**Background**

We supply equipment to poultry farms, and we install and service it ourselves. Daily cleaning of service aisles and egg rooms is still done by hand. We need a battery floor-cleaning robot that sweeps, scrubs and dries, and returns to its dock unattended. Our own fitters and farm staff will look after it. It is a middle-priced machine, and we expect to sell 200 a year.

**Goals**

- Scrub a path at least 350 mm wide, and sweep right up to a wall on one side.
- Run for 4 hours on a charge.
- Use at least 8 litres of clean water per trip and bring the dirty water back.
- Travel at 0.8 m/s or more between jobs.
- Turn round in an aisle 1.1 m wide.
- Climb 5 degree ramps and cross 5 mm door sills.
- Stop before an open manure channel.
- Stop all motion at one blow of the palm. One person must then be able to push it away, even when it is switched off.
- Let farm staff take out brushes, battery and collected dirt without tools.

**Constraints**

- At most 700 mm long, 600 mm wide and 800 mm high when working.
- At most 80 kg without water.
- It must stand a 200 N push by hand and a 300 N foot on its rear end.
- Floors are wet, with droppings, feathers and grit. The air carries dust and ammonia.
- It backs into our existing dock. Heights are from the floor, and sides are as seen facing forwards:
  - water coupling, G1/2: 480 mm high, 70 mm right of centre;
  - two 24 V charge contacts: 410 mm high, 14 mm each side of centre;
  - drain trough, on centre: 30 mm wide and 20 mm deep, rim at 310 mm, reaching 30 mm into the robot's rear. The dock has no pump for dirty water.

The designer's answer:

**Loads the house sets**

I design for 70 kg empty and 29 kg of water with both tanks brim full, so 99 kg. On a 5 degree ramp that needs 99 × 9.81 × sin 5° = 85 N, plus about 29 N of rolling drag. The other cases are the sill, the 200 N push, the 300 N foot and an emergency stop at full speed.

**Two rollers instead of a disc**

A disc for a 350 mm path takes 350 mm of the 700 mm length and throws litter aside. Two rollers of 116 mm at 84 mm centres take 200 mm and throw it into a bin behind them. Their bristles overlap by 32 mm. Rings 6 mm wide at 14 mm pitch, 29 on one roller and 28 on the other, pass between each other with 1 mm to spare.

One 150 W gearmotor drives both through a double-sided toothed belt, whose back turns the front roller the other way. The deck should weigh about 10 kg. With a friction of 0.4, the bristles need 98 N × 0.4 × 0.058 m = 2.3 N m, and the drive gives 4.8 N m at 260 rpm. A small brush at the right front corner sweeps 8 mm beyond the skirt.

**Turning in 1.1 m**

A steered front wheel with 40 degrees of lock on this 355 mm wheelbase would sweep a circle of about 1.6 m. Two separately driven wheels and a nose castor let the robot spin about the middle of its axle. Its furthest point is then the side brush, 482 mm out, which makes a circle of 964 mm.

The wheels are 130 mm hub motors, so the traction needs no gearbox or chain down in the dirt. The ramp asks 114 N × 0.065 m / 2 = 3.7 N m of each, and they are rated at 5 N m. At a 5 mm sill, even with half the weight on the 75 mm castor, the push needed is 280 N. The motors' 12 N m peaks give 369 N.

**Water above, battery below**

Low tanks would keep the weight down, but the dock's trough rim is at 310 mm and the dock has no pump. A tank standing on the main plate, at 227 mm, would need a drain pump. So the battery and blower stand on the plate, and both tanks stand on a shelf above, with their floors at 402 mm. Dirty water falls through a motorised valve to a nozzle 318 mm up, inside a pocket that the trough enters.

Both tanks are rotationally moulded HDPE with 5 mm walls. The blower can pull 16 kPa. A flat recovery-tank wall, 237 mm high, would see 0.016 × 237² / 8 ÷ (5² / 6) = 27 MPa, which is about where polyethylene yields. Its broad walls therefore have ribs 11 mm deep, and a bridge across the mouth props them apart. Whether that holds is to be vacuum-tested.

**Tools that ride on the floor**

A deck fixed at one height would lose the floor in any hollow deeper than the bristles' 3 mm of flex. The deck and the squeegee each hang on two parallel yokes, 80 mm long, and a self-locking screw actuator. The actuator's pin runs in a slot. At the end of its stroke the pin stands mid-slot, so the deck floats 8 mm each way and the squeegee 12 mm. Raised, the bristles clear the floor by 28 mm and the blades by 41 mm.

The squeegee is 519 mm wide and wraps forward round the scrubbed path. It swings 10 degrees each way on an upright pin, and a spring centres it. A 300 N foot on its rear edge acts 95 mm behind that pin. Two tongues, 27 mm apart, hold the pin at both ends, so each takes about 1,070 N. At a 7 mm arm this bends the 10 mm pin with nearly 80 MPa. The actuator then holds some 340 N of its rated 400 N.

**Shapes for 200 a year**

Injection moulds for covers this large would not pay at this number, and printing them would be slow. They are vacuum formed in 3 mm ABS and routed. The body's faces lean 3.5 to 8 degrees. Small, intricate plastic pieces are laser sintered in PA12.

The frame is laser-cut plate, welded and powder coated: a 5 mm main plate in S355, and a lower nose plate on two keels. Two 6 mm S355 braces carry blows on the castor back to the main plate. The deck works in dirty water, so its sheet is 304 stainless. The squeegee's body is sand cast in aluminium, because a pattern is cheap at this volume, and its blade faces are milled.

**Stopping, and pushing it by hand**

Spring-applied brakes in the hubs close when the drives lose their supply. They give 12 N m / 0.065 m = 185 N, which stops 99 kg from 1 m/s in 0.27 m. The front drop sensors see the floor about 405 mm ahead of the castor. The stop button opens two relays in series. A release button, fed straight from the battery, frees the brakes while it is held, also when the robot is off.

The handle draws out 250 mm on two aluminium tubes, 16 × 2 mm. A 200 N push bends each with 100 N × 257 mm / 270 mm³ = 95 MPa; the alloy yields at about 240. The steel guide tubes, 20 × 1.5 mm, see 100 × 505 / 375 = 135 MPa where the tank shelf braces them; yield is 235 MPa.

**Power, cables and hoses**

The battery is a bought 25.6 V, 52 Ah lithium iron phosphate pack. Two identical control boards, one on each bulkhead, keep the looms short. A CAN bus links them to the power board, the wheel driver and a bought navigation computer. Looms run along the main plate and under the tank shelf, and pass down through grommets, with a free loop to the moving deck. A stretch hose of 25 mm bore follows the squeegee.

**Building and servicing it**

The welded frame takes the blower, bulkheads and actuators first, then the squeegee carriage, wheels, deck and castor. Boards follow, then the shelf with its tanks, which is tested for leaks. Handle, looms and covers come next, and bin, battery, doors and squeegee last.

In service, a magnetic door on the left uncovers two thumb screws. They free the rollers' end plate, and the bin slides out beside it. The battery slides out to the right behind a magnetic hatch and one more thumb screw.

**Check against the brief**

- Scrubbed width: met, 398 mm at the front roller and 384 mm at the rear.
- Wall on one side: met on the right, by sweeping only, if it steers within 8 mm of the wall, to be tested. On the left the bristles end 46 mm inside the skirt.
- Run time: missed as the pack ages, and to be tested with a new one. A new battery gives 25.6 × 52 × 0.95 / 310 W = 4.1 hours. That is a margin of only 2%, so an ageing pack will fall short. The pack must grow to 52 / 0.8 = 65 Ah to spare a fifth for age, about 3 kg more in a larger bay. That bay is to be worked out: the bulkheads stand 197 mm apart, and the present pack passes only 2 mm under the hatch's catches. To keep to the 310 W average, the rear control board throttles the blower below its rated 200 W.
- Water: met, about 10 litres usable; the recovery tank's switch trips at about 10 litres. How dry the throttled blower leaves the floor is to be tested.
- Speed: met on open floor, 1 m/s. Missed near channels and on ramps, where the computer keeps it to 0.5 m/s. There the drop sensors must see further, or the buyer must accept the lower speed.
- Aisle: met, by the sum above.
- Ramp: met with the tools raised. Scrubbing uphill adds up to 55 N and asks (114 + 55) × 0.065 / 2 = 5.5 N m of each wheel, over the 5 N m rating, so only short ramps can be scrubbed.
- Sill: the torque is enough, but from a standstill it takes a grip of up to 280 / 486 = 0.58. On wet droppings that is to be tested.
- Manure channel: missed at an oblique edge and in reverse, else to be tested. On the level, 0.27 m of braking leaves 0.13 m, or 0.13 s at full speed, for sensor, relay and brake to act. A downhill or wet floor takes more, on a 5 degree ramp 99 / 2 / (185 + 29 − 85) = 0.38 m. Near channels on its map and on ramps the computer therefore keeps the robot to 0.5 m/s, which cuts the 0.38 m to a quarter, 0.10 m. In reverse the brakes alone then need 0.27 / 4 = 0.067 m, the whole way from rear drop sensors to axle; these must look further back. Two front beams may still miss an oblique edge, and the brush deck hides the floor just before the drive wheels, so two more drop sensors must look out at the nose, in line with the wheels' outer edges. Their places are to be worked out, as the side brush hides the floor at the right corner, and so are their inputs, as the front control board has only two.
- Palm stop and release: met by the circuit. Whether a palm always trips the stop's 21 mm head is to be tried, else a larger one is needed. After a stop at work the tools stay down, and add about 137 N × 0.4 = 55 N to the push, 84 N in all on the level.
- Tool-free care: met for rollers, bin and battery. To be tried for the side brush. A socket screw would need a hexagon key, so a knurled M4 hand screw holds it, with a 16 mm head and about 18 mm of room round that. Whether fingers can turn it, 28 mm above the floor and ringed by tufts, and whether it stays tight, is to be tried.
- Size: met, at most 624 × 540 × 700 mm, with the squeegee on its way down and fully swung, and the castor turned forward.
- Mass: met as drawn, at an estimated 70 kg. With the larger pack it is about 73 kg, and the support wheels are to be added and all weighed.
- Push and foot loads: the stresses are met on paper; the welded squeegee bracket is to be load-tested. With the brakes on and the tanks empty, 200 N on the drawn handle gives 200 × 0.895 = 179 N m about the castor. The weight holds back roughly 687 N × 0.22 m = 151 N m, so the robot may tip forward. Pushed from in front, it has only about 0.135 m between its weight and the axle, and may tip back sooner. Sideways it has only about 0.10 m, to the line from castor to wheel, and tips soonest. The 200 N push is thus missed: support wheels just off the floor must catch the robot at all four corners, more than 179 / 687 = 0.26 m before, behind and beside its weight. Their room round the squeegee and the side brush and over ramps is to be worked out, and all cases are to be tested. The model below doesn't have these wheels, the larger battery, the nose's two extra drop sensors or rear ones that look further back yet; all of them must be in before its release.
- Dock: heights and places are met, and the nozzle stands 8 mm above the trough's rim. Its 19 mm bore leaves about 5 mm each side in the 30 mm trough, so the parking accuracy is to be tested.
- Ammonia: to be tested. It attacks zinc plating and brass. The sheet steel inside and the castor are therefore powder coated, and the side brush's gears and the charge contacts are stainless steel. The console's heat-set inserts, the buttons' nuts and the nickel-plated bodies and nuts of the drop sensors are bought, and usually of brass. How long they last, how the gears wear on each other, and how warm the contacts get at 10 A, is to be tested too.
- Wet and dust: not shown. The covers' 0.6 mm seams are open, so the boards must be coated and their plugs sealed.
- Cost: not costed, so a middle price isn't shown; quotes for 200 a year are needed before release.

The bin holds only about 1.3 litres. Whether that lasts a daily clean is to be tried, or it must grow; it isn't for mucking out.

design.py (build123d, millimetres) builds the pieces and their assembly, and ends with product, the parts list, where each made piece names the folder of its shop programs. Its other words: bodies: what moves as one, the first standing still; joins: how the copies of a body hold; joints: a tree, each at 0 in the pose drawn; stops: copies that meet at the end of a range; loops: pins that close a linkage; couples: gears, screws, belts and cables; followers: pushed along until they touch; rolls: how it runs on the floor; springs: their two ends; cables: drawn only; order: each copy with the way it comes from, and how far; show: about six seconds of the product at work; along: threaded on before the wire is fixed; carries: the load of its use; yearly: how many are made in a year; spec: the ratings, loads, sizes and flows of such a product; drives: what moves each axis; tools: tool points with their payload; harnesses: wires and cables with their ends, holds and runs, cut to length. Part 1 of 6:

FILE: design.py
"""Autonomous scrubber-dryer. x runs rearward from the nose, z up from the floor, and the robot's left is -y.
Covers, frame plates and deck plates share that datum as their origin; all else is built about its own axis."""

import functools
import math

from build123d import *


ADD, CUT, KEEP = Mode.ADD, Mode.SUBTRACT, Mode.INTERSECT
LEFT, RIGHT, FRONT, REAR = -1, 1, -1, 1
SIDES, ENDS = (LEFT, RIGHT), (FRONT, REAR)
X, Y, Z = Vector(1, 0, 0), Vector(0, 1, 0), Vector(0, 0, 1)
FAR = 800

# ---- Skin. A form is its plan at height z, the lean of its front, rear and sides, and the y of its corners' centres.
BODY = (228, 24, 544, 251, 8, 3.5, 5, 100)
SKIRT = (74, 0, 556, 265, 8, 3.5, 5, 100)
WAIST = (195, 84, 514, 223, 19, 3, 10, 124)
FRONT_LEAN, REAR_LEAN, SIDE_LEAN = BODY[4:7]
BOW, WALL, SEAM = 900, 3, 0.6
FREE_SIDE = 0.2  # a formed wall comes out this much fuller on the side away from its tool
BODY_FOOT, TOP, TOP_REAR, TOP_EDGE = 221, 671, 665, 6
BODY_EDGE = ((20, 193), (0, 228), (0, 690))  # inset, height
SKIRT_FOOT, SKIRT_TOP, SKIRT_EDGE, SKIRT_SEAM = 74, 195, 10, 384
WAIST_FOOT, WAIST_SCREW_Z = 186, 207
WAIST_EDGE = ((0, 170), (0, 232))
WAIST_SCREWS = ((199, LEFT), (391, LEFT), (199, RIGHT), (391, RIGHT), (177, RIGHT), (420, RIGHT))
WAIST_REAR_Y, SHELL_SCREW_AT = 120, (110, 577)
ARCH = ((390, 40), (390, SKIRT_FOOT), (419, SKIRT_FOOT, 12), (431, 124, 70), (472, 158, 90), (518, 167, 100), (556, 167), (556, 40))
TAIL_Z = ARCH[-2][1]
PANEL_HALF, PANEL_TOP, PANEL_R = 100, 665, 4
TRIM_AT, TRIM_SLOPE, TRIM_T, TRIM_PROUD, TRIM_DEEP = (67, 509), 11.3, 6, 1.5, 10
RAMP = (256, 274)
SCOOP = ((296, 690), (296, 634, 20), (444, 634, 14), (463, TOP_REAR), (478, 690))
DOOR_X, DOOR_TOP, DOOR_R = 115, 166, 5
HATCH_X, HATCH_TOP, HATCH_R = (199, 383), 388, 12
CATCHES = {LEFT: (127, 368), RIGHT: (235, 347)}
HEM_CATCH = (SKIRT_SEAM - 14, SKIRT_FOOT + 12)
SPEAKER_AT, SPEAKER_D = (312, 436), 80
SONAR_Z, SONAR_TURN, SONAR_WINDOW, SONAR_PITCH, SONAR_HOLE = 255, {FRONT: 45, REAR: 52}, (52, 25), 23, 16.5
CAMERA_Z, CAMERA_WINDOW, CAMERA_RECESS = (475, 506), (98, 28), (112, 84, 5)
FLOOR_CAMERA_DIP, CAMERA_SCREWS = 25, ((-22.5, 0), (22.5, 0))  # the upper camera looks down, and sees the floor from 300 before the nose
LOW_AT, LOW_SIZE = (89.5, 210), (56, 12, 11)
POD_FACE, POD_HALF, POD_CHIN, POD_ROOT = 38, 44, 582, (96, 56, 548)
POD_FLARE = ((66, 49.5, 49, 668), (POD_ROOT[0], 66, 55, 630))  # its shoulders: x, half width above and below, foot
POD_CAMERA_Z, SMILE_R = 618, 33
SCANNER_X, SCANNER_D, SCANNER_Z, HEIGHT = 82, 66, 640, 700
LID_X, LID_R, LID_HALF, LID_FOOT, LID_CROWN, LID_DRAFT, TAB_TURN = (298, 484), (16, 96), 204, 636, 673, 3, 10.5
FILLER_X, FILLER_LID, FILLER_AT = 187, (124, 330, 30), (196, -110)
HINGE_AT, LID_OPEN, UPRIGHT_X, UPRIGHT_Y = (293, 668.5), 105, 282.5, 120
SPIGOT_D, SPIGOT_HOLE = 8, 9
LID_STAY_AT, LID_STAY_PIN_Z, LID_STAY_W, LID_STAY_T, LID_STAY_BOSS = (388, -204, 627), 606, 16, 2, (8, 2.6)
CONSOLE = ((487.5, 609), (520, 609), (544, 613), (541, TOP_REAR), (487.5, TOP_REAR))
BUTTON_X, BUTTON_Y, STOP_TOP = 526, 73, 668
BUTTON_SEAT, BUTTON_DEEP, RELEASE_X = 650, 18, 502
BUTTON_AT = ((BUTTON_X, -BUTTON_Y), (BUTTON_X, BUTTON_Y), (RELEASE_X, BUTTON_Y))  # stop, start, brake release
GRIP_HALF, GRIP_FOOT, HANDLE_Y, HANDLE_INSET, HANDLE_TRAVEL = 58, 638, 36, 20, 250
GUIDE_LENGTH, TUBE_FOOT, TUBE_LENGTH, STOP_AT, LATCH_AT, GRIP_PIN_AT, TUBE_CLIPS = 384, 62, 370, 371, 416, 422, (200, 320)  # along the handle, from the main plate
TUBE_WALL, BOLT_D, BOLT_THROW, STOP_SLOT_W, STOP_BOSS, GLIDE_PIN_AT = 2, 4, 3, 6, 22, 6
SPRING_PIN_D = 3  # ISO 8752; 3.4 before it is driven in
HOSE_Y, HOSE_D, HOSE_TOP, HOSE_LOW, GROOVE_DEEP, HOSE_CLIP_Z = -70, 20, 522, 208, 12, (256, 484)
FILL_AT, CONTACT_Y, CONTACT_Z, SPOUT_Z = (70, 480), 14, 410, 335  # dock ports
POCKET_X, POCKET_HALF, POCKET_Z, POCKET_FALL, POCKET_T = (497, 546), 24, (278, 355), 8, 2  # the dock's trough reaches into this, under the drain's nozzle

# ---- Frame
PLATE_Z, PLATE_TOP, NOSE_Z, NOSE_TOP, NOSE_REAR, FRAME_T = 222, 227, 95, 101, 97, 4
BRACE_Y, BRACE_T, BRACE_REAR, PIN_WAY, LEAD_WAY = 81, 6, 222, 10, 14
WING_Z, PAD_T = 178, 10
PADS = {FRONT: ((372, 237),), REAR: ((397, 237), (515, 148))}
BULKHEAD_X, BULKHEAD_T, BULKHEAD_FLANGE = {FRONT: 200, REAR: 403}, 3, 24
SHELF_Z, SHELF_TOP, SHELF_HALF = 389, 393, 220
SHELF_FRONT = ((86, 48), (92, 150))
MAST_INSET, MAST_HALF, MAST_T, MAST_SCREW_X = 38, 40, 5, 66
WEDGE_SCREWS, WEDGE_HALF, WEDGE_T, STAY_UP = ((-10, 149), (10, 149)), 18, 12, 160  # across and up the mast
LUG_HOLE, LUG_TURN, LUG_END_TURN = 18, {FRONT: 1, REAR: 10}, {FRONT: 75, REAR: 72}
DRIVER_WAY = 6.5  # holes under the covers' screws, for a straight driver
PANEL_LUGS, SKIRT_LUG_Y = {FRONT: (-72, 72), REAR: (14, 88)}, 78
LAMP_TURN, DIFFUSER_TURN, LAMP_INSET = {FRONT: 22, REAR: 31}, {FRONT: 35, REAR: 42}, 19
LOOM_Y, LOOM_Z, LOOM_HOLE = -86, 254, 32

# ---- Running gear
AXLE_X, WHEEL_R, WHEEL_Y, TYRE_W, AXLE_D, AXLE_FLATS = 430, 65, 178, 42, 16, 13
BEAM_Z, BEAM_HALF, BEAM_X, CLAMP_Y, CLAMP_PITCH = WHEEL_R + AXLE_FLATS / 2, 130, (382, 466), 100, 36
SWIVEL_X, TRAIL, CASTOR_R, CASTOR_HOLES = 55, 20, 37.5, (40, 90)
TIP_AT, TIP_Z, SMALL_R = ((68, -166), (68, 100)), 62, 14
# Cliff sensors. The front two look out through the waist and see the floor 405 before the castor; the brakes stop the robot in 300.
CLIFF_AT, CLIFF_DIP, CLIFF_L = {FRONT: (73, 102, 234), REAR: (497, 106, 134)}, 30, 36
CLIFF_TAB_AT, CLIFF_TAB_L, CLIFF_TAB_W, CLIFF_WINDOW = 14, 20, 22, (44, 70, 10)

# ---- Side brush
SIDE_AT, SIDE_TURN, SIDE_TEETH, SIDE_R = (63, 217), -73, (36, 54), 58
SIDE_CENTRES = sum(SIDE_TEETH) / 2  # module 1
CASE_Z, CASE_TOP, SIDE_GEAR_Z, SIDE_BEARING_Z, SIDE_SEAT = 58, 70, 62, 50.5, 15.95
CASE_SCREWS = ((51, 181), (50, 154), (84, 145))
PINION_HUB = (15, 6)

# ---- Brush deck, drawn raised
ROLLER_X, ROLLER_Z, ROLLER_R, ROLLER_L, DECK_Y = (165, 249), 86, 58, 424, (-235, 195)
FLEX = 3  # bristles and blades bend this far on the floor
DECK_TRAVEL = ROLLER_Z - ROLLER_R + FLEX
HOOD_X, HOOD_TOP, HOOD_T, END_T = (102, 357.5), 153, 2, 3
TYRE_NOTCH, CASTOR_NOTCH = (TYRE_W + 14, 132), (80, 112)  # width and top of the notches that let the lowered hood pass the wheels
DRIVE_PLATE_HEEL = 352  # its rear edge, before the right tyre
BELT_PITCH, PULLEY_TEETH, BELT_W, BELT_OUT, HUB_L, IDLER_AT = 5, (18, 40), 9, 7, 18, (119, 111)  # double-sided belt 550-5MGT-9
MOTOR_AT, MOTOR_HOLES = (277, 183), 47.14  # NEMA 23 face
HOUSING_PCD, HEXAGON = 45, 19
THUMB_X, PILOT_X, BAR_X, BAR_SECTION = (166, 250), (190, 226), (148, 262), (12, 10)
THUMB_Z = HOOD_TOP + BAR_SECTION[1] / 2
GUARD_SCREWS, GUARD_R, GUARD_DEEP = ((154, 130), (235, 140), (304, 104)), (21.5, 37.5), 17.5
TROUGH_X, TROUGH_L, TROUGH_W, TROUGH_INLET_Y = 209, 380, 32, 60
SEAL_GROOVE = (11.2, 2.5, 1.5)  # across its centre line, wide and deep: a 2 mm O-ring is squeezed by a quarter
BIN_X, BIN_Z, BIN_LIP, BIN_DRAFT, BIN_SUMP, CRADLE_OFF, CRADLE_W = (309.5, 355), (68.5, 138), (102, 35), 3, 2.5, 100, 40
BIN_L, BIN_GRIP_X = 426, (289, 331)

# ---- Lifts: frame pivots, half width between the cheeks and their thickness, slope of the raised yokes, actuator pin, drop to the floor, free rise and fall
YOKE_L, PIN_D, PIN_HOLE, ACTUATOR_L, LUG_REACH, BLADE_Z = 80, 8, 8.3, 155, 20, 41
LIFTS = {
    "deck": dict(x=86, z=(146, 174), half=56, cheek=4, slope=22, pin=(BULKHEAD_X[FRONT] - LUG_REACH, 191), travel=DECK_TRAVEL, float=16),
    "squeegee": dict(x=402, z=(114, 144), half=25, cheek=3, slope=22, pin=(BULKHEAD_X[REAR] + LUG_REACH, 212), travel=BLADE_Z + FLEX, float=24),
}
YOKE_INSET = 1.75  # from each cheek: the flange of a bush, and play for bending, welding and powder

# ---- Squeegee, drawn raised
SWING_X, SWING, CARRIAGE_Z, TONGUE_Z, BOSS_Z = 497, 10, 128, 120, (125.5, 145.5)
SWING_PIN_D, SWING_PIN_HOLE, SWING_BUSH_L, BOSS_D, CARRIAGE_T = 10, 10.1, 7, 18, 6
BOX_X, BOX_HALF, BOX_TOP, KNOB_AT = (514, 597), 75, 153, (579, 130)
BLADE_END_TOP, BLADE_T, SHOE_Z, STRAP_T = 96, 3, (61, 107), 4
SHOE_X, SHOE_R, SHOE_WALL, PORT_X, PORT_D = (563, 599), 800, 6, 579, 20
SHOE_BACK = ((700, 12), (None, 30), (90, 68))  # from the middle outward: radius and degrees, or a straight
STRAP_END, BLADE_END, FRONT_BLADE_TURN, FRONT_STRAP_TURN = 32, 68, 16, 13
FRONT_SCREW_TURNS, NOTCH_TURNS, NOTCH = range(-12, 13, 6), range(-14, 15, 4), (0.4, 8)
SUPPORT_AT, PITCH_AT, SPRING_X, SPRING_Z = (533, 45), (528, -18), (420, 472), 122
SPRING_ANCHORS = (4, 4.5)  # diameters of the post and of the tongue's hole; each hook bears at the front of its own
SPRING_HOOKS = [x - d / 2 for x, d in zip(SPRING_X, SPRING_ANCHORS)]

# ---- Water and air. A tank: front, rear and half width at its foot and at its top, corner radii, top
CLEAN_TANK = ((99, 276, 202), (130, 272, 194), (85, 20), 650)
RECOVERY_TANK = ((291, 488, 202), (296, 482, 192), (20, 85), 634)
TANK_WALL, TANK_EDGE, FILLER_D, FILLER_HOLE = 5, 10, 100, 110
TRAY, TRAY_T, TRAY_HIGH, TRAY_DRAIN_AT, TRAY_DRAIN_D = (93.5, 493, 206.5, 89), 2, 12, (283.5, -194), 12  # front, rear, half width and corner radius at its rim
TRAY_FLOOR = SHELF_TOP + TRAY_T
BEARER, GASKET_T = (110, 20, 2), 2.5  # the tanks stand on bearers, which leave the gaskets under their ports squeezed by a fifth
BEARERS = [(196, y) for y in range(-170, 171, 85)] + [(360, y) for y in range(-110, 171, 70)]
TANK_FOOT = TRAY_FLOOR + BEARER[2]
TANK_FLOOR = TANK_FOOT + TANK_WALL
FLUTE_R, RIB_DEEP, RIBS = 14, 11, {FRONT: range(-140, 141, 70), REAR: range(-105, 106, 70)}
CLEAT_X, CLEAT_W, CLEAT_SCREW_Y, CLEAT_END, LEDGE_Z = {FRONT: 196, REAR: 370}, 23, 221.5, 229, 424
MOUTH, MOUTH_BRIDGE, SEAL_EDGES, SEAL_GAP = (328, 450, 158, 20, 53), (-45, -15), (5, 13), 5
AIR_AT, SUCTION_AT, DRAIN_X, OUTLET_AT, INLET_AT = (340, -160), (446, 58), 456, (245, -130), (235, 600)
LEVEL_AT, PIPE_D, PIPE_Z = {FRONT: (160, -140), REAR: (440, -120)}, 32, (TANK_FLOOR + 3, 586)
INLET_R, INLET_RISE, INLET_SPOUT = 20, 22, 16
FLOATS = {FRONT: (21, 210), REAR: (146,)}  # over the tank's floor: empty and full; the recovery tank's trips before the ball shuts the air off
BLOWER_Z, BLOWER_EARS = 247, (180, 50, -62)

# ---- Electrics
BATTERY, BATTERY_AT, RAIL_T, RAIL_HALF, RAIL_CUT = (170, 250, 140), (292, 55), 3, 135, (60, 45)
POWER_BOARD, CONTROL_BOARD, LAMP_BOARD, BOARD_T, STANDOFF = (150, 130), (130, 90), (64, 14), 1.6, 8
LONG_STANDOFF, FUSE_WINDOW = 16, (120, 84)  # the fuses stand on the power board's back, and are changed through the hatch with the battery out
POWER_AT, CONTROL_AT, DRIVER_AT, COMPUTER_X, ANTENNA_AT = (122, 312), (-140, 325), (145, 312), 112, (-80, 340)


# ---------------------------------------------------------------- Features

def sin(degrees):
    return math.sin(math.radians(degrees))


def cos(degrees):
    return math.cos(math.radians(degrees))


def tan(degrees):
    return math.tan(math.radians(degrees))


def polar(radius, degrees, about=(0, 0)):
    return about[0] + radius * cos(degrees), about[1] + radius * sin(degrees)


def grid(wide, high, about=(0, 0)):
    return [(about[0] + u * wide / 2, about[1] + v * high / 2) for u in (-1, 1) for v in (-1, 1)]


def at(point, axis=Z, x=None):
    """A place whose own z lies along axis."""
    axis = Vector(axis).normalized()
    x = Vector(x) if x is not None else Y if abs(axis.X) > 0.9 else X
    return Plane(point, x - axis * x.dot(axis), axis).location


def spot(place, *point):
    """Where a piece's own point lies once the piece is placed."""
    return (place * Pos(*point)).position


def outline(*corners):
    """A sketch through corners (u, v) or (u, v, radius)."""
    points, turns, edges = [Vector(*c[:2]) for c in corners], [], []
    for k, (p, corner) in enumerate(zip(points, corners)):
        if len(corner) < 3 or not corner[2]:
            turns.append((p,))
            continue
        a, b = (points[k - 1] - p).normalized(), (points[(k + 1) % len(points)] - p).normalized()
        half, r = math.acos(a.dot(b)) / 2, corner[2]
        turns.append((p + a * r / math.tan(half), p + (a + b).normalized() * (r / math.sin(half) - r), p + b * r / math.tan(half)))
    for turn, following in zip(turns, turns[1:] + turns[:1]):
        if len(turn) == 3:
            edges.append(Edge.make_three_point_arc(*turn))
        if (turn[-1] - following[0]).length > 1e-6:
            edges.append(Edge.make_line(turn[-1], following[0]))
    return Face(Wire(edges))


def oblong(u0, u1, v0, v1, r=0, r1=None):
    """A rectangle with corners of radius r, or r1 at its far end."""
    r1 = r if r1 is None else r1
    return outline((u0, v0, r), (u1, v0, r1), (u1, v1, r1), (u0, v1, r))


def centred(wide, high, r=0, about=(0, 0)):
    return oblong(about[0] - wide / 2, about[0] + wide / 2, about[1] - high / 2, about[1] + high / 2, r)


def disc(d, about=(0, 0)):
    return Pos(*about) * Face(Wire.make_circle(d / 2))


def hexagon(flats):
    return outline(*[polar(flats / 2 / cos(30), 60 * k) for k in range(6)])


def sector(r0, r1, start, end, about=(0, 0)):
    inner, outer = ([polar(r, a, about) for a in (start, (start + end) / 2, end)] for r in (r0, r1))
    return Face(Wire([Edge.make_line(inner[0], outer[0]), Edge.make_three_point_arc(*outer), Edge.make_line(outer[2], inner[2]), Edge.make_three_point_arc(*inner[::-1])]))


def looped(*wheels):
    """The sketch inside a belt that runs counter-clockwise over wheels (centre, radius); one of negative radius lies outside it."""
    ways = [math.degrees(math.atan2(b[1] - a[1], b[0] - a[0]) - math.acos((ra - rb) / math.dist(a, b))) for (a, ra), (b, rb) in zip(wheels, wheels[1:] + wheels[:1])]
    arcs = []
    for (centre, r), on, off in zip(wheels, ways[-1:] + ways, ways):
        wrap = (off - on) % math.copysign(360, r)
        arcs.append([polar(r, on + share * wrap, centre) for share in (0, 0.5, 1)])
    return Face(Wire([edge for arc, following in zip(arcs, arcs[1:] + arcs[:1]) for edge in (Edge.make_three_point_arc(*arc), Edge.make_line(arc[2], following[0]))]))


def wrapped(a, ra, b, rb):
    return looped((a, ra), (b, rb))


def beside(points, distance):
    """The line that runs at a distance to the left of points."""
    points = [Vector(*p) for p in points]
    lefts = [Z.cross((b - a).normalized()) for a, b in zip(points, points[1:])]
    moved = [p + (m + n) * (distance / (1 + m.dot(n))) for p, m, n in zip(points, lefts[:1] + lefts, lefts + lefts[-1:])]
    return [(p.X, p.Y) for p in moved]


def folded(t, *points):
    """The section of a sheet that lies to the left of points, bent at an inside radius of its thickness."""
    left = [(b[0] - a[0]) * (c[1] - b[1]) > (b[1] - a[1]) * (c[0] - b[0]) for a, b, c in zip(points, points[1:], points[2:])]
    near = [(*p, r) for p, r in zip(points, [0, *(2 * t if turn else t for turn in left), 0])]
    far = [(*p, r) for p, r in zip(beside(points, t), [0, *(t if turn else 2 * t for turn in left), 0])]
    return outline(*near, *far[::-1])


def teeth(module, count, backlash):
    """The sketch of a 20 degree involute spur gear, with a tooth on +x."""
    pitch = module * count / 2
    base, root, tip = pitch * cos(20), pitch - 1.25 * module, pitch + module
    involute = lambda r: math.degrees(math.tan(a := math.acos(min(base / r, 1))) - a)
    half = lambda r: 90 / count - math.degrees(backlash / 2 / pitch) + involute(pitch) - involute(r)
    radii, edges = (root, pitch - module / 4, tip), []
    for k in range(count):
        a = 360 * k / count
        up, down = [polar(r, a - half(r)) for r in radii], [polar(r, a + half(r)) for r in radii[::-1]]
        edges += [Edge.make_three_point_arc(*up), Edge.make_line(up[2], down[0]), Edge.make_three_point_arc(*down), Edge.make_line(down[2], polar(root, a + 360 / count - half(root)))]
    return Face(Wire(edges))


def laid(sketch, axis, level):
    """The sketch square to an axis: its u, v are y, z for "X"; x, z for "Y"; x, y for "Z"."""
    return {"X": Plane.YZ.offset(level), "Y": Plane.XZ.offset(-level), "Z": Plane.XY.offset(level)}[axis] * sketch


def pad(sketch, axis, start, end, mode=ADD, place=Location()):
    """Extrudes a sketch along an axis from start to end."""
    way = spot(place, *{"X": X, "Y": Y, "Z": Z}[axis]) - place.position
    extrude(place * laid(sketch, axis, min(start, end)), abs(end - start), dir=way, mode=mode)


def block(x0, x1, y0, y1, z0, z1, mode=ADD, r=0):
    pad(oblong(*sorted((x0, x1)), *sorted((y0, y1)), r), "Z", z0, z1, mode)


def rounds(d, centres, axis="Z", start=-FAR, end=FAR, mode=ADD, place=Location()):
    """A pattern of round bosses."""
    way = spot(place, *{"X": X, "Y": Y, "Z": Z}[axis]) - place.position
    extrude([place * laid(disc(d, c), axis, min(start, end)) for c in centres], abs(end - start), dir=way, mode=mode)


def holes(d, centres=((0, 0),), axis="Z", start=-FAR, end=FAR, place=Location()):
    """A pattern of holes; a tapped one is drawn at its major diameter."""
    rounds(d, centres, axis, start, end, CUT, place)


def turned(*profile, mode=ADD, place=Location()):
    """Revolves a profile of (radius, z) about z."""
    revolve(place * (Plane.XZ * outline(*profile)), Axis(place), mode=mode)


def blend(*sketches, mode=ADD):
    """A ruled loft through sketches of like corners."""
    add(Solid.make_loft([s.outer_wire() for s in sketches], ruled=True), mode=mode)


def creases(part):
    """The edges where two faces meet at an angle."""
    normals = {}
    for face in part.faces():
        for edge in face.edges():
            normals.setdefault(edge, []).append(face.normal_at(edge @ 0.5))
    return [edge for edge, pair in normals.items() if pair[0].dot(pair[-1]) < 0.99]


def make_ring(outside, bore, length):
    with BuildPart() as ring:
        turned((bore / 2, 0), (outside / 2, 0), (outside / 2, length), (bore / 2, length))
    return ring.part


def make_turned(profile):
    with BuildPart() as piece:
        turned(*profile)
    return piece.part


# ---------------------------------------------------------------- Skin

def extent(form, z, inset=0):
    """Front, rear and half width of a form at height z, then its corner radius and the corners' run from the ends."""
    level, front, rear, half, *leans, core = form
    fall = [(z - level) * tan(lean) + inset / cos(lean) for lean in leans]
    r = half - fall[2] - core
    return front + fall[0], rear - fall[1], half - fall[2], r, BOW - inset - math.sqrt((BOW - inset - r) ** 2 - core ** 2)


def plan(form, z, inset=0):
    """Straight sides, round corners and bowed ends."""
    front, rear, half, r, run = extent(form, z, inset)
    meet, edges = math.degrees(math.asin(form[7] / (BOW - inset - r))), []
    corner = [(run - r * cos(a), form[7] + r * sin(a)) for a in (90, 45, meet)]
    for way, x in ((1, front), (-1, rear)):
        p = [(x + way * u, way * v) for u, v in (*corner, (0, 0), *((u, -v) for u, v in corner[::-1]), (rear - front - run, -half))]
        edges += [*(Edge.make_three_point_arc(*p[k:k + 3]) for k in (0, 2, 4)), Edge.make_line(p[6], p[7])]
    return Face(Wire(edges))


@functools.cache
def skin(form, edge, wall=0):
    """The outer body of a form, or the room inside its wall."""
    rows = beside(edge, -wall)
    rows = rows[:-1] if edge[-1][1] == edge[-2][1] else rows
    return Solid.make_loft([laid(plan(form, z, inset), "Z", z).outer_wire() for inset, z in rows], ruled=True)


def on_corner(form, z, end, side, turn, inset=0, upright=False):
    """A place on a corner, turn degrees round from the side: z points out of the skin, or, if upright, z up and x inward."""
    front, rear, _, r, run = extent(form, z, inset)
    out = Vector(end * sin(turn), side * cos(turn), 0)
    point = Vector(front + run if end == FRONT else rear - run, side * form[7], z) + out * r
    lean = tan(form[6]) + (tan(form[4 if end == FRONT else 5]) - tan(form[6])) * sin(turn)
    return at(point, Z, -out) if upright else at(point, out + Z * lean, Z.cross(out))


def on_side(form, z, x, side, inset=0):
    front, rear, half, r, run = extent(form, z, inset)
    for end, past in ((FRONT, front + run - x), (REAR, x - rear + run)):
        if past > 0:
            return on_corner(form, z, end, side, math.degrees(math.asin(past / r)), inset)
    return at((x, side * half, z), (0, side, tan(form[6])), X * -side)


def on_end(form, z, y, end, inset=0, upright=False):
    front, rear, *_ = extent(form, z, inset)
    out = Vector(end * math.sqrt((BOW - inset) ** 2 - y * y), y, 0) / (BOW - inset)
    point = Vector((front if end == FRONT else rear) - end * (BOW - inset), 0, z) + out * (BOW - inset)
    return at(point, Z, -out) if upright else at(point, out + Z * tan(form[4 if end == FRONT else 5]), Z.cross(out))


def trim_z(x, face=0):
    """Height of the trim's middle at x, or of its upper (1) or lower (-1) face."""
    return TRIM_AT[1] + (x - TRIM_AT[0]) * tan(TRIM_SLOPE) + face * TRIM_T / 2 / cos(TRIM_SLOPE)


def dent(place, wide, high, r, deep, wall, slope=45):
    """A formed recess with a floor of wide by high, as its outside or its inside has it."""
    grow, rise = wall * tan(slope / 2), deep + 2
    blend(*(place * laid(centred(wide + 2 * g, high + 2 * g, r + g), "Z", z - deep - wall) for g, z in ((grow, 0), (grow + rise / tan(slope), rise))), mode=CUT)


TRIM = at((TRIM_AT[0], 0, TRIM_AT[1]), (-sin(TRIM_SLOPE), 0, cos(TRIM_SLOPE)))
RECESS = on_end(BODY, sum(CAMERA_Z) / 2 - 4, 0, FRONT)
GROOVE = on_end(BODY, 380, HOSE_Y, REAR)
WINDOWS = [on_end(BODY, z, 0, FRONT) * Pos(0, 0, -CAMERA_RECESS[2]) for z in CAMERA_Z]
SONARS = {(end, side): on_corner(BODY, SONAR_Z, end, side, SONAR_TURN[end]) for end in ENDS for side in SIDES}
POD_SCREWS = [on_end(BODY, z, side * 46.5, FRONT) for z in (622, 654) for side in SIDES]
SPEAKER = on_side(BODY, SPEAKER_AT[1], SPEAKER_AT[0], RIGHT)
FILL_PORT = on_end(BODY, FILL_AT[1], FILL_AT[0], REAR)
CONTACTS = [on_end(BODY, CONTACT_Z, side * CONTACT_Y, REAR) for side in SIDES]
WAIST_FIXINGS = [on_side(WAIST, WAIST_SCREW_Z, x, side) for x, side in WAIST_SCREWS] + [on_end(WAIST, WAIST_SCREW_Z, side * WAIST_REAR_Y, REAR) for side in SIDES]
SHELL_SCREWS = {side: on_end(BODY, SHELL_SCREW_AT[1], side * SHELL_SCREW_AT[0], REAR) for side in SIDES}
LOW_BEZEL, LOW_SENSOR = on_end(WAIST, 209, 0, FRONT) * Pos(0, 0, FREE_SIDE), at((LOW_AT[0], 0, LOW_AT[1]), -X, -Y)
LOW_SCREWS = [on_end(WAIST, 209, side * 44, FRONT) for side in SIDES]
HANDLE = [at((extent(BODY, PLATE_TOP)[1] - HANDLE_INSET, side * HANDLE_Y, PLATE_TOP), (-sin(REAR_LEAN), 0, cos(REAR_LEAN))) for side in SIDES]
LID_SCREWS = [at((LID_X[0] + 16 * tan(LID_DRAFT), side * UPRIGHT_Y + dy, LID_FOOT + 16), (-1, 0, tan(LID_DRAFT))) for side in SIDES for dy in (-9, 9)]


def body_form(wall):
    return skin(BODY, BODY_EDGE, wall)


@functools.cache
def skirt_form(wall):
    form = skin(SKIRT, ((0, 60), (0, SKIRT_TOP), (SKIRT_EDGE, SKIRT_TOP)), wall)
    return form.fillet(SKIRT_EDGE - wall, form.edges().group_by(Axis.Z)[-1])


def waist_form(wall):
    return skin(WAIST, WAIST_EDGE, wall)


@functools.cache
def front_form(wall):
    with BuildPart() as form:
        add(body_form(wall))
        dent(RECESS, CAMERA_RECESS[0] - 10, CAMERA_RECESS[1] - 10, 8, CAMERA_RECESS[2], wall, 35)
    return form.part


@functools.cache
def rear_form(wall):
    with BuildPart() as form:
        add(body_form(wall))
        dent(GROOVE, 10, 384, 4, GROOVE_DEEP, wall)
    return form.part


@functools.cache
def top_form(wall):
    with BuildPart() as form:
        add(skin(BODY, ((0, 490), (0, 690)), wall))
        crest = beside(((0, TOP), (RAMP[0], TOP), (RAMP[1], TOP_REAR), (600, TOP_REAR)), -wall)
        pad(outline((0, 480), crest[0], (*crest[1], 20 - wall), (*crest[2], 20 + wall), crest[3], (600, 480)), "Y", -FAR, FAR, KEEP)
        fillet([e for e in form.edges() if e.bounding_box().min.Z > TOP_REAR - 2 * WALL and not (e.geom_type == GeomType.LINE and e.length > 300)], TOP_EDGE - wall)
        dent(Pos(FILLER_X, 0, TOP), *FILLER_LID, WALL, wall, 30)
    return form.part


def lid_plan(inset):
    return oblong(LID_X[0] + inset, LID_X[1] - inset, inset - LID_HALF, LID_HALF - inset, *(r - inset for r in LID_R))


@functools.cache
def lid_form(wall):
    """A drafted cap with an oval crown."""
    foot, top, middle = LID_FOOT - 10, TOP_REAR - wall, sum(LID_X) / 2
    with BuildPart() as form:
        blend(*(laid(lid_plan(wall + (z - LID_FOOT) * tan(LID_DRAFT)), "Z", z) for z in (foot, top)))
        fillet(form.edges().group_by(Axis.Z)[-1], TOP_EDGE - wall)
        with BuildPart():
            crown = sector(1985, 2000 - wall, 84, 96, (0, LID_CROWN - 2000))
            spindle = Axis((middle, 0, LID_CROWN - 420), Y)
            revolve(laid(crown, "X", middle).rotate(spindle, -15), spindle, 30)
            pad(lid_plan(8), "Z", top - 1, top + 20, KEEP)
    return form.part


def sonar_window(end, side, grow=0):
    """The window of a corner sensor as it is routed from the side."""
    wide, high = SONAR_WINDOW[0] * cos(SONAR_TURN[end]) + 2 * grow, SONAR_WINDOW[1] + 2 * grow
    return centred(wide, high, 10 + grow, (SONARS[end, side].position.X, SONAR_Z))


def door_outline(grow=0):
    return outline((DOOR_X - grow, 50), (SKIRT_SEAM + 20, 50), (SKIRT_SEAM + 20, DOOR_TOP + grow), (DOOR_X - grow, DOOR_TOP + grow, DOOR_R))


def hatch_outline(grow=0):
    return oblong(HATCH_X[0] - grow, HATCH_X[1] + grow, 190, HATCH_TOP + grow, HATCH_R + grow)


def pocket_outline(grow=0, rise=0):
    return oblong(-POCKET_HALF - grow, POCKET_HALF + grow, POCKET_Z[0] + rise - grow, POCKET_Z[1] + grow, 7 + grow)


def chin(half, foot, top):
    """The U of the camera pod."""
    return outline((-half, foot, half - 4), (half, foot, half - 4), (half, top), (-half, top))


def off_corner(x, z, r, way):
    """The scrap beside a door's round top corner."""
    return outline((x, z, r), (x, z - r - 8), (x + way * 20, z - r - 8), (x + way * 20, z + 20), (x - way * (r + 8), z + 20), (x - way * (r + 8), z))


def cover(name, side=LEFT):
    """A formed cover: its form, the box that it is trimmed to, and its routed cuts (the side cut from, the sketch, where the cut ends)."""
    flank, panel = "+Y" if side == RIGHT else "-Y", PANEL_HALF - SEAM
    if name == "shell":
        cuts = [(flank, outline((0, trim_z(0, -1)), (600, trim_z(600, -1)), (600, 700), (0, 700)), 0), *((flank, sonar_window(end, side), 0) for end in ENDS)]
        if side == RIGHT:
            cuts += [(flank, hatch_outline(SEAM), 0), (flank, disc(SPEAKER_D - 12, SPEAKER_AT), 0)]
        return body_form, (0, 600, side * PANEL_HALF, side * 300, BODY_FOOT, 620), cuts
    if name == "hatch":
        return body_form, (*HATCH_X, 150, 300, BODY_FOOT, HATCH_TOP), [("+Y", off_corner(x, HATCH_TOP, HATCH_R, way), 0) for x, way in zip(HATCH_X, ENDS)]
    if name == "front panel":
        windows = [centred(CAMERA_WINDOW[0] - 6, CAMERA_WINDOW[1] - 6, CAMERA_WINDOW[1] / 2 - 3, (0, w.position.Z)) for w in WINDOWS] + [off_corner(way * panel, PANEL_TOP, PANEL_R, way) for way in SIDES]
        return front_form, (0, 150, -panel, panel, BODY_FOOT, PANEL_TOP), [("-X", sketch, 150) for sketch in (chin(MAST_HALF + 1, 580, 700), *windows)]
    if name == "rear panel":
        return rear_form, (450, 600, -panel, panel, BODY_FOOT, CONSOLE[0][1] - SEAM), [("+X", centred(26, 76, 8, (HOSE_Y, HOSE_LOW)), 450), ("+X", pocket_outline(0.3), 450)]
    if name == "top":
        under = outline((0, trim_z(0, 1)), (600, trim_z(600, 1)), (600, 470), (0, 470))
        well = oblong(HINGE_AT[0], CONSOLE[0][0], -LID_HALF - 1.5, LID_HALF + 1.5, 12, LID_R[1] + 1.5)
        cuts = [("+Z", well, 650), ("+Z", disc(FILLER_D + 3, FILLER_AT), 650), ("+Z", disc(SCANNER_D + 1, (SCANNER_X, 0)), 650), ("+Z", oblong(450, 570, -PANEL_HALF, PANEL_HALF), 577)]
        cuts += [(way, sketch, 0) for way in ("-Y", "+Y") for sketch in (under, outline(*SCOOP))]
        return top_form, (0, 600, -300, 300, 500, 700), [*cuts, ("-X", oblong(-PANEL_HALF, PANEL_HALF, 470, PANEL_TOP + SEAM, PANEL_R + SEAM), 110)]
    if name == "lid":
        return lid_form, (0, 600, -300, 300, LID_FOOT, 700), []
    if name == "waist":
        cuts = [("+Z", oblong(60, 130, -32, 32), 199)] + [("+Z", oblong(480, 540, HOSE_Y - 13, HOSE_Y + 13), HOSE_LOW - 12)] * (side == LEFT)
        return waist_form, (0, 600, side * SEAM / 2, side * 300, WAIST_FOOT, PLATE_Z - SEAM), cuts
    collar = ("+Z", plan(WAIST, SKIRT_TOP - WALL, -SEAM), SKIRT_TOP - 6)
    if name == "front skirt":
        return skirt_form, (-10, SKIRT_SEAM, -300, 300, SKIRT_FOOT, 200), [collar, ("-Y", door_outline(SEAM), -200)]
    if name == "rear skirt":
        cuts = [collar, ("-Y", outline(*ARCH), -158), ("+Y", outline(*ARCH), 158), ("+X", oblong(-230, 230, 50, TAIL_Z), 528)]
        return skirt_form, (SKIRT_SEAM + SEAM, 600, -300, 300, SKIRT_FOOT, 200), cuts
    return skirt_form, (DOOR_X, SKIRT_SEAM, -300, -200, SKIRT_FOOT, DOOR_TOP), [("-Y", off_corner(x, DOOR_TOP, DOOR_R, way), 0) for x, way in zip((DOOR_X, SKIRT_SEAM), ENDS)]


def trimmed(name, side=LEFT):
    """The features of every formed cover: hollow the form, trim it, rout it."""
    form, box, cuts = cover(name, side)
    add(form(0))
    block(*box, KEEP)
    add(form(WALL), mode=CUT)
    for way, sketch, level in cuts:
        pad(sketch, way[1], level, FAR if way[0] == "+" else -FAR, CUT)


def make_cover(name):
    with BuildPart() as piece:
        trimmed(name)
    return piece.part


def make_shell(side):
    with BuildPart() as piece:
        trimmed("shell", side)
        holes(3.4, start=-6, end=3, place=SHELL_SCREWS[side])
    return piece.part


def make_left_shell():
    return make_shell(LEFT)


def make_right_shell():
    return make_shell(RIGHT)


def make_battery_hatch():
    return make_cover("hatch")


def make_front_skirt():
    return make_cover("front skirt")


def make_rear_skirt():
    return make_cover("rear skirt")


def make_brush_door():
    return make_cover("door")


def make_front_panel():
    with BuildPart() as panel:
        trimmed("front panel")
        for place in POD_SCREWS:
            holes(3.4, start=-6, end=3, place=place)
    return panel.part


def make_rear_panel():
    with BuildPart() as panel:
        trimmed("rear panel")
        holes(21.5, start=-6, end=3, place=FILL_PORT)  # G1/2 bulkhead fitting
        for place in CONTACTS:
            holes(5.5, start=-6, end=3, place=place)
    return panel.part


def make_top_surround():
    with BuildPart() as top:
        trimmed("top")
        holes(SPIGOT_HOLE, [(UPRIGHT_X, side * UPRIGHT_Y) for side in SIDES])
    return top.part


def make_tank_lid():
    with BuildPart() as lid:
        trimmed("lid")
        for place in LID_SCREWS:
            holes(2.2, start=-6, end=3, place=place)
    return lid.part


def make_waist(side):
    with BuildPart() as waist:
        trimmed("waist", side)
        for place in WAIST_FIXINGS + LOW_SCREWS:
            if place.position.Y * side > 0:
                holes(4.5 if place in WAIST_FIXINGS else 2.2, start=-6, end=3, place=place)
    return waist.part


def make_left_waist():
    return make_waist(LEFT)


def make_right_waist():
    return make_waist(RIGHT)


def make_trim_strip():
    """Flat, so that one shape serves both sides."""
    outer, inner = (TRIM.inverse() * (skin(BODY, ((0, 400), (0, 690)), inset) & TRIM * centred(2000, 2000)).faces()[0] for inset in (-TRIM_PROUD, TRIM_DEEP))
    with BuildPart() as strip:
        pad(outer, "Z", -TRIM_T / 2, TRIM_T / 2)
        pad(inner, "Z", -TRIM_T, TRIM_T, CUT)
        block(-FAR, FAR, PANEL_HALF, FAR, -TRIM_T, TRIM_T, KEEP)
    return strip.part


def make_filler_lid():
    with BuildPart() as lid:
        pad(centred(FILLER_LID[0] - SEAM, FILLER_LID[1] - SEAM, FILLER_LID[2]), "Z", 0, WALL)
        pad(centred(14, 44, 7, (34, 0)), "Z", 0, WALL, CUT)  # finger hole
    return lid.part


def mouth(grow=0):
    return oblong(MOUTH[0] - grow, MOUTH[1] + grow, -MOUTH[2] - grow, MOUTH[2] + grow, MOUTH[3] + grow, MOUTH[4] + grow)


def make_seal_plate():
    with BuildPart() as plate:
        pad(lid_plan(WALL + 0.5), "Z", 0, 6)
    return plate.part


def stay_reach(degrees):
    """From the stay's pivot on the lid to the pin in its slot, with the lid open so far."""
    x, _, z = LID_STAY_AT
    pivot = Vector(*HINGE_AT) + (Vector(x, z) - Vector(*HINGE_AT)).rotate(Axis.Z, degrees)
    return (pivot - Vector(x, LID_STAY_PIN_Z)).length


def make_lid_stay():
    """Hangs beside the tank. The end of its slot stops the open lid, 58 from the hinge: a push of 30 N on the lid's edge pulls it with 98 N."""
    wide, half = LID_STAY_BOSS[0] + 0.4, LID_STAY_W / 2
    end = stay_reach(LID_OPEN) + LID_STAY_BOSS[0] / 2
    with BuildPart() as stay:
        pad(oblong(-half, half, -end - 5, half, half), "Y", -LID_STAY_T / 2, LID_STAY_T / 2)
        holes(wide, axis="Y")
        pad(oblong(-wide / 2, wide / 2, -end, wide - stay_reach(0), wide / 2), "Y", -FAR, FAR, CUT)
    return stay.part


def make_lid_stay_lug():
    """Bonded under the seal plate; the stay turns on its boss."""
    (d, long), top = LID_STAY_BOSS, RECOVERY_TANK[3] + SEAL_GAP - LID_STAY_AT[2]
    with BuildPart() as lug:
        pad(outline((-16, top - 3.5), (-6, -7, 5), (6, -7, 5), (12, top - 3.5)), "Y", long / 2, 9)
        block(-28, 12, 4.5, 26, top - 3.5, top, r=2)
        rounds(d, [(0, 0)], "Y", -long / 2, long / 2)
        holes(3.1, axis="Y")
    return lug.part


def make_lid_stay_block():
    """Bonded inside the top's side wall; its boss runs in the stay's slot."""
    d, long = LID_STAY_BOSS
    wall = lambda z: (-extent(BODY, LID_STAY_PIN_Z + z, WALL + 0.1)[2] - LID_STAY_AT[1], z)
    with BuildPart() as piece:
        pad(outline((-long / 2, -20), (-long / 2, 8), wall(8), wall(-20)), "X", -28, 8)
        rounds(d, [(0, 0)], "Y", -long / 2, long / 2)
        holes(3.1, axis="Y")
    return piece.part


def make_pull_tab():
    """A hood, open outward and downward, that a fingertip hooks under."""
    with BuildPart() as tab:
        pad(outline((-18, 0), (18, 0), (14, 14, 5), (-14, 14, 5)), "Z", -2, 16)
        holes(2 * LID_R[1], [(0, -LID_R[1])], "Y")
        pad(outline((-15.8, 0), (15.8, 0), (12.4, 12, 3), (-12.4, 12, 3)), "Z", 2, 16, CUT)
    return tab.part


def make_camera_pod():
    with BuildPart() as pod:
        blend(laid(chin(POD_HALF, POD_CHIN, TOP), "X", POD_FACE), laid(chin(*POD_ROOT[1:], TOP), "X", POD_ROOT[0]))
        chamfer([e for e in pod.edges().group_by(Axis.X)[0] if e.center().Z < TOP - 1], 2)
        blend(*(laid(outline((-low, z), (low, z), (high, TOP), (-high, TOP)), "X", x) for x, high, low, z in POD_FLARE))
        with BuildPart(mode=CUT):
            blend(laid(chin(POD_HALF - 2, POD_CHIN + 1.5, TOP - 2.5), "X", POD_FACE + 2.5), laid(chin(POD_ROOT[1] - 2.5, POD_ROOT[2] + 3, TOP - 2.5), "X", POD_ROOT[0]))
            for place in POD_SCREWS:
                pad(centred(16, 8, 3.5, (-math.copysign(4, place.position.Y), 0)), "Z", -5, 12, CUT, place)
        add(body_form(-FREE_SIDE), mode=CUT)
        holes(SCANNER_D + 1, [(SCANNER_X, 0)], start=SCANNER_Z)
        holes(14, [(0, POD_CAMERA_Z)], "X", POD_FACE, POD_FACE + 3)
        holes(5.1, [(0, POD_CAMERA_Z + 9 - SMILE_R)], "X", POD_FACE, POD_FACE + 3)
        turned((2.55, 0), (4.5, 0), (4.5, 6), (2.55, 6), place=at((POD_FACE + 2, 0, POD_CAMERA_Z + 9 - SMILE_R), X))
        for place in POD_SCREWS:
            holes(2.2, start=-1, end=9, place=place)
    return pod.part


def smile(grow=0):
    return sector(SMILE_R - 2.5 - grow, SMILE_R + 2.5 + grow, 215 - 2 * grow, 325 + 2 * grow, (0, 9))


def make_pod_glass():
    with BuildPart() as glass:
        pad(chin(POD_HALF - 4, POD_CHIN + 4 - POD_CAMERA_Z, TOP - POD_CAMERA_Z), "Z", 0, 2)
        pad(smile(0.15), "Z", 0, 2, CUT)
        holes(12)
    return glass.part


def make_pod_light_guide():
    with BuildPart() as guide:
        pad(smile(), "Z", 0, 3)
    return guide.part


def make_camera_window():
    with BuildPart() as window:
        pad(centred(*CAMERA_WINDOW, CAMERA_WINDOW[1] / 2), "Z", 0, 2)
    return window.part


def make_lamp_diffuser():
    with BuildPart() as diffuser:
        pad(sector(128, 142, 153, 207, (extent(BODY, BODY[0])[3], 0)), "Z", 0, 3)
    return diffuser.part


def make_sonar_bezel(end, side):
    """A plug that lies 1 under the skin, on a flange behind the wall."""
    place = SONARS[end, side]
    with BuildPart() as bezel:
        pad(centred(SONAR_WINDOW[0] + 12, SONAR_WINDOW[1] + 7, 8), "Z", -9, 0, place=place)
        add(body_form(WALL + 0.1), mode=KEEP)
        with BuildPart():
            pad(sonar_window(end, side, -0.3), "Y", side * PANEL_HALF, side * 300)
            add(body_form(1), mode=KEEP)
            pad(centred(SONAR_WINDOW[0] + 10, 40), "Z", -8, 2, KEEP, place)
        holes(SONAR_HOLE, [(-SONAR_PITCH / 2, 0), (SONAR_PITCH / 2, 0)], start=-12, end=3, place=place)
    return bezel.part


def make_front_left_bezel():
    return make_sonar_bezel(FRONT, LEFT)


def make_front_right_bezel():
    return make_sonar_bezel(FRONT, RIGHT)


def make_rear_left_bezel():
    return make_sonar_bezel(REAR, LEFT)


def make_rear_right_bezel():
    return make_sonar_bezel(REAR, RIGHT)


def make_low_bezel():
    """Lies on the leaning waist, and holds the low sensor level, so that it looks out between skirt and body."""
    level = LOW_BEZEL.inverse() * LOW_SENSOR
    with BuildPart() as bezel:
        pad(centred(LOW_SIZE[0] + 5, LOW_SIZE[1] + 4, 3), "Z", -LOW_SIZE[2], 8, place=level)
        block(-FAR, FAR, -FAR, FAR, 2, FAR, CUT)
        pad(centred(112, 20, 3, (0, 1)), "Z", 0, 2)
        pad(centred(LOW_SIZE[0] + 0.3, LOW_SIZE[1] + 0.3, 2), "Z", -20, 20, CUT, level)
        for place in LOW_SCREWS:
            local = LOW_BEZEL.inverse() * place * Pos(0, 0, FREE_SIDE)
            rounds(11, [(0, 0)], "Z", 0, 4, place=local)
            holes(3.2, start=-2, end=6, place=local)
    return bezel.part


def make_speaker_bezel():
    r = SPEAKER_D / 2
    with BuildPart() as bezel:
        turned((0, 5), (0, 3), (r - 10, 3), (r - 10, -6), (r - 7, -6), (r - 7, 0), (r, 0), (r, 1), (r - 7, 5))
        for k in range(6):
            pad(sector(r - 13, r - 11, 60 * k + 5, 60 * k + 55), "Z", 2, 6, CUT)  # sound slots
    return bezel.part


def make_door_catch():
    with BuildPart() as catch:
        pad(oblong(-9, 9, -8, 26, 3), "Z", 0, 6)
        holes(10.3)
    return catch.part


def make_skirt_pad():
    with BuildPart() as piece:
        pad(centred(18, 18, 4), "Z", 0, PAD_T)
        holes(3.1)
    return piece.part


def make_screw_boss():
    """Bonded behind a formed wall, so that a tapping screw has its depth."""
    with BuildPart() as boss:
        pad(centred(16, 12, 2), "Z", 0, 6)
        holes(2.2)
    return boss.part


def make_shell_tab():
    """Bonded behind the rear panel's edge; a shell's top corner is screwed to it."""
    with BuildPart() as tab:
        pad(oblong(-5, 19, -12, 12, 2), "Z", 0, 6)
        holes(2.2)
    return tab.part


def make_lug(lean):
    """An angle that is bonded to a cover and screwed to the frame from below."""
    with BuildPart() as lug:
        pad(folded(FRAME_T, (28 * tan(lean), 28), (0, 0), (28, 0)), "Y", -9, 9)
        holes(4, [(LUG_HOLE, 0)])
    return lug.part


def make_front_lug():
    return make_lug(FRONT_LEAN)


def make_side_lug():
    return make_lug(SIDE_LEAN)


def make_rear_lug():
    return make_lug(REAR_LEAN)


def make_hose_clip():
    """One finger of a pair; the hose is pulled out between their tips."""
    middle = (0, HOSE_D / 2 - GROOVE_DEEP)
    with BuildPart() as clip:
        pad(outline((0.4 * HOSE_D, 0), (26, 0), (26, 3), (15, 7, 6), (0.4 * HOSE_D, 7, 2)), "Y", -6, 6)
        holes(HOSE_D + 0.6, [middle], "Y")
    return clip.part


# ---------------------------------------------------------------- Handle

BOLTS = [at(spot(place, 0, -side * 8, LATCH_AT), Y * side, Z) for place, side in zip(HANDLE, SIDES)]
LATCH, LATCH_SCREWS = Pos(BOLTS[0].position.X, 0, GRIP_FOOT), ((0, -3.5), (0, 3.5))

def make_console():
    """Guides the handle's tubes. The buttons stand on a low deck between two cheeks, open to the rear, where a palm strikes the stop and fingers twist it free."""
    front, foot, half = *CONSOLE[0], PANEL_HALF - SEAM
    with BuildPart() as console:
        pad(outline(*CONSOLE), "Y", -half, half)
        fillet([e for e in console.edges() if e.center().X > 540 and abs(e.center().Y) > 1], 8)
        block(front + WALL, 550, WALL - half, half - WALL, BUTTON_SEAT, TOP, CUT, r=5)
        block(front, 550, -GRIP_HALF - 1, GRIP_HALF + 1, GRIP_FOOT, TOP, CUT)
        with BuildPart(mode=CUT):
            pad(outline((front, foot), (510, foot), (510, foot + 2), (520, foot + 2), (540, foot + 6), (539, BUTTON_SEAT - WALL), (front, BUTTON_SEAT - WALL)), "Y", 2.5 - half, half - 2.5)
            block(front, 550, -GRIP_HALF - 3, GRIP_HALF + 3, GRIP_FOOT - 2.5, TOP, CUT)
            for place in HANDLE:
                holes(26, place=place)
            pad(centred(12, 2 * HANDLE_Y), "Z", -12, 0, CUT, LATCH)
        for place in HANDLE:
            outward = math.copysign(1, place.position.Y)
            rounds(28, [(0, 0)], "Z", GUIDE_LENGTH - 24, GUIDE_LENGTH + 2, place=place)
            pad(centred(14, STOP_BOSS, 2, (0, outward * STOP_BOSS / 2)), "Z", GUIDE_LENGTH - 24, GUIDE_LENGTH + 2, place=place)
            turned((0, GUIDE_LENGTH - 24), (11, GUIDE_LENGTH - 24), (10.15, GUIDE_LENGTH - 23), (10.15, GUIDE_LENGTH), (8.15, GUIDE_LENGTH), (8.15, 440), (0, 440), mode=CUT, place=place)
            holes(6, [(0, STOP_AT)], "Y", 0, outward * STOP_BOSS, place)  # heat-set insert
        holes(2.2, LATCH_SCREWS, start=-13, end=1, place=LATCH)
        holes(16.3, BUTTON_AT, start=BUTTON_SEAT - 4)  # 16 mm panel switches
    return console.part


def make_handle_grip():
    """Its loop lies level with the console's deck, clear of a hand on the stop button."""
    with BuildPart() as grip:
        block(CONSOLE[0][0], 541, -GRIP_HALF, GRIP_HALF, GRIP_FOOT, BUTTON_SEAT + 2, r=6)
        block(511, 531, -46, 46, GRIP_FOOT, TOP, CUT, r=9)
        fillet(grip.edges().group_by(Axis.Z)[-1], 3)
        block(CONSOLE[0][0], 511, -GRIP_HALF + 6, GRIP_HALF - 6, GRIP_FOOT, TOP_REAR, r=6)
        fillet(grip.edges().group_by(Axis.Z)[-1], 3)
        block(490, 508.5, -24, 24, GRIP_FOOT, TOP_REAR - 3, CUT, r=2)
        pad(centred(BOLT_D + 1.5, 2 * HANDLE_Y), "Z", 0, 7.5, CUT, LATCH)
        for place in HANDLE:
            holes(16.2, end=TUBE_FOOT + TUBE_LENGTH, place=place)
            holes(SPRING_PIN_D, [(0, GRIP_PIN_AT)], "X", -15, 15, place)
    return grip.part


def make_guide_tube():
    with BuildPart() as tube:
        turned((8.5, -2), (10, -2), (10, GUIDE_LENGTH), (8.5, GUIDE_LENGTH))
        split(bisect_by=Plane((0, 0, 0), z_dir=(sin(REAR_LEAN), 0, cos(REAR_LEAN))))
        holes(5.5, [(0, STOP_AT)], "Y")
    return tube.part


STOP_SLOT = (STOP_AT - TUBE_FOOT - HANDLE_TRAVEL - 2.5, STOP_AT - TUBE_FOOT + 4)
TUBE_HOLES = ((SPRING_PIN_D, GLIDE_PIN_AT), (3.1, GRIP_PIN_AT - TUBE_FOOT))
BOLT_HOLE = (BOLT_D + 0.5, LATCH_AT - TUBE_FOOT - HANDLE_TRAVEL)


def make_handle_tube():
    """The console's screw runs in its slot, and stops it with 100 of tube still guided. Slot and bolt hole lie where a push doesn't strain it."""
    with BuildPart() as tube:
        turned((8 - TUBE_WALL, 0), (8, 0), (8, TUBE_LENGTH), (8 - TUBE_WALL, TUBE_LENGTH))
        holes(BOLT_HOLE[0], [(0, BOLT_HOLE[1])], "Y", -9, 0)
        pad(oblong(-STOP_SLOT_W / 2, STOP_SLOT_W / 2, *STOP_SLOT, STOP_SLOT_W / 2), "Y", 0, 9, CUT)
        for d, z in TUBE_HOLES:
            holes(d, [(0, z)], "X")
    return tube.part


TUBE_GLIDE = ((0, -10), (7.3, -10), (8.3, -9), (8.3, 0), (5.9, 0), (5.9, 23), (4.9, 24), (0, 24))


def make_tube_glide():
    with BuildPart() as glide:
        turned(*TUBE_GLIDE)
        holes(3.1, [(0, GLIDE_PIN_AT)], "X")
    return glide.part


# ---------------------------------------------------------------- Frame

def lug_on_corner(end, side, turn):
    return on_corner(BODY, PLATE_TOP, end, side, turn, WALL + 0.35, upright=True)


SIDE_LUGS = [lug_on_corner(end, side, LUG_TURN[end]) for side in SIDES for end in ENDS]
END_LUGS = {end: [*(lug_on_corner(end, side, LUG_END_TURN[end]) for side in SIDES), *(on_end(BODY, PLATE_TOP, y, end, WALL + 0.1, upright=True) for y in PANEL_LUGS[end])] for end in ENDS}
SKIRT_LUGS = [on_end(SKIRT, NOSE_TOP, side * SKIRT_LUG_Y, FRONT, WALL + 0.1, upright=True) for side in SIDES]
LAMPS = [on_corner(BODY, PLATE_Z + STANDOFF, end, side, LAMP_TURN[end], LAMP_INSET, upright=True) * Rot(0, 0, -90) for end in ENDS for side in SIDES]
WAIST_TABS = [place * Pos(0, 0, -WALL - 0.36) for place in WAIST_FIXINGS]
LAMP_HOLES = [(side * (LAMP_BOARD[0] / 2 - 5), 0) for side in SIDES]
SIDE_MOTOR_AT = polar(SIDE_CENTRES, SIDE_TURN, SIDE_AT)
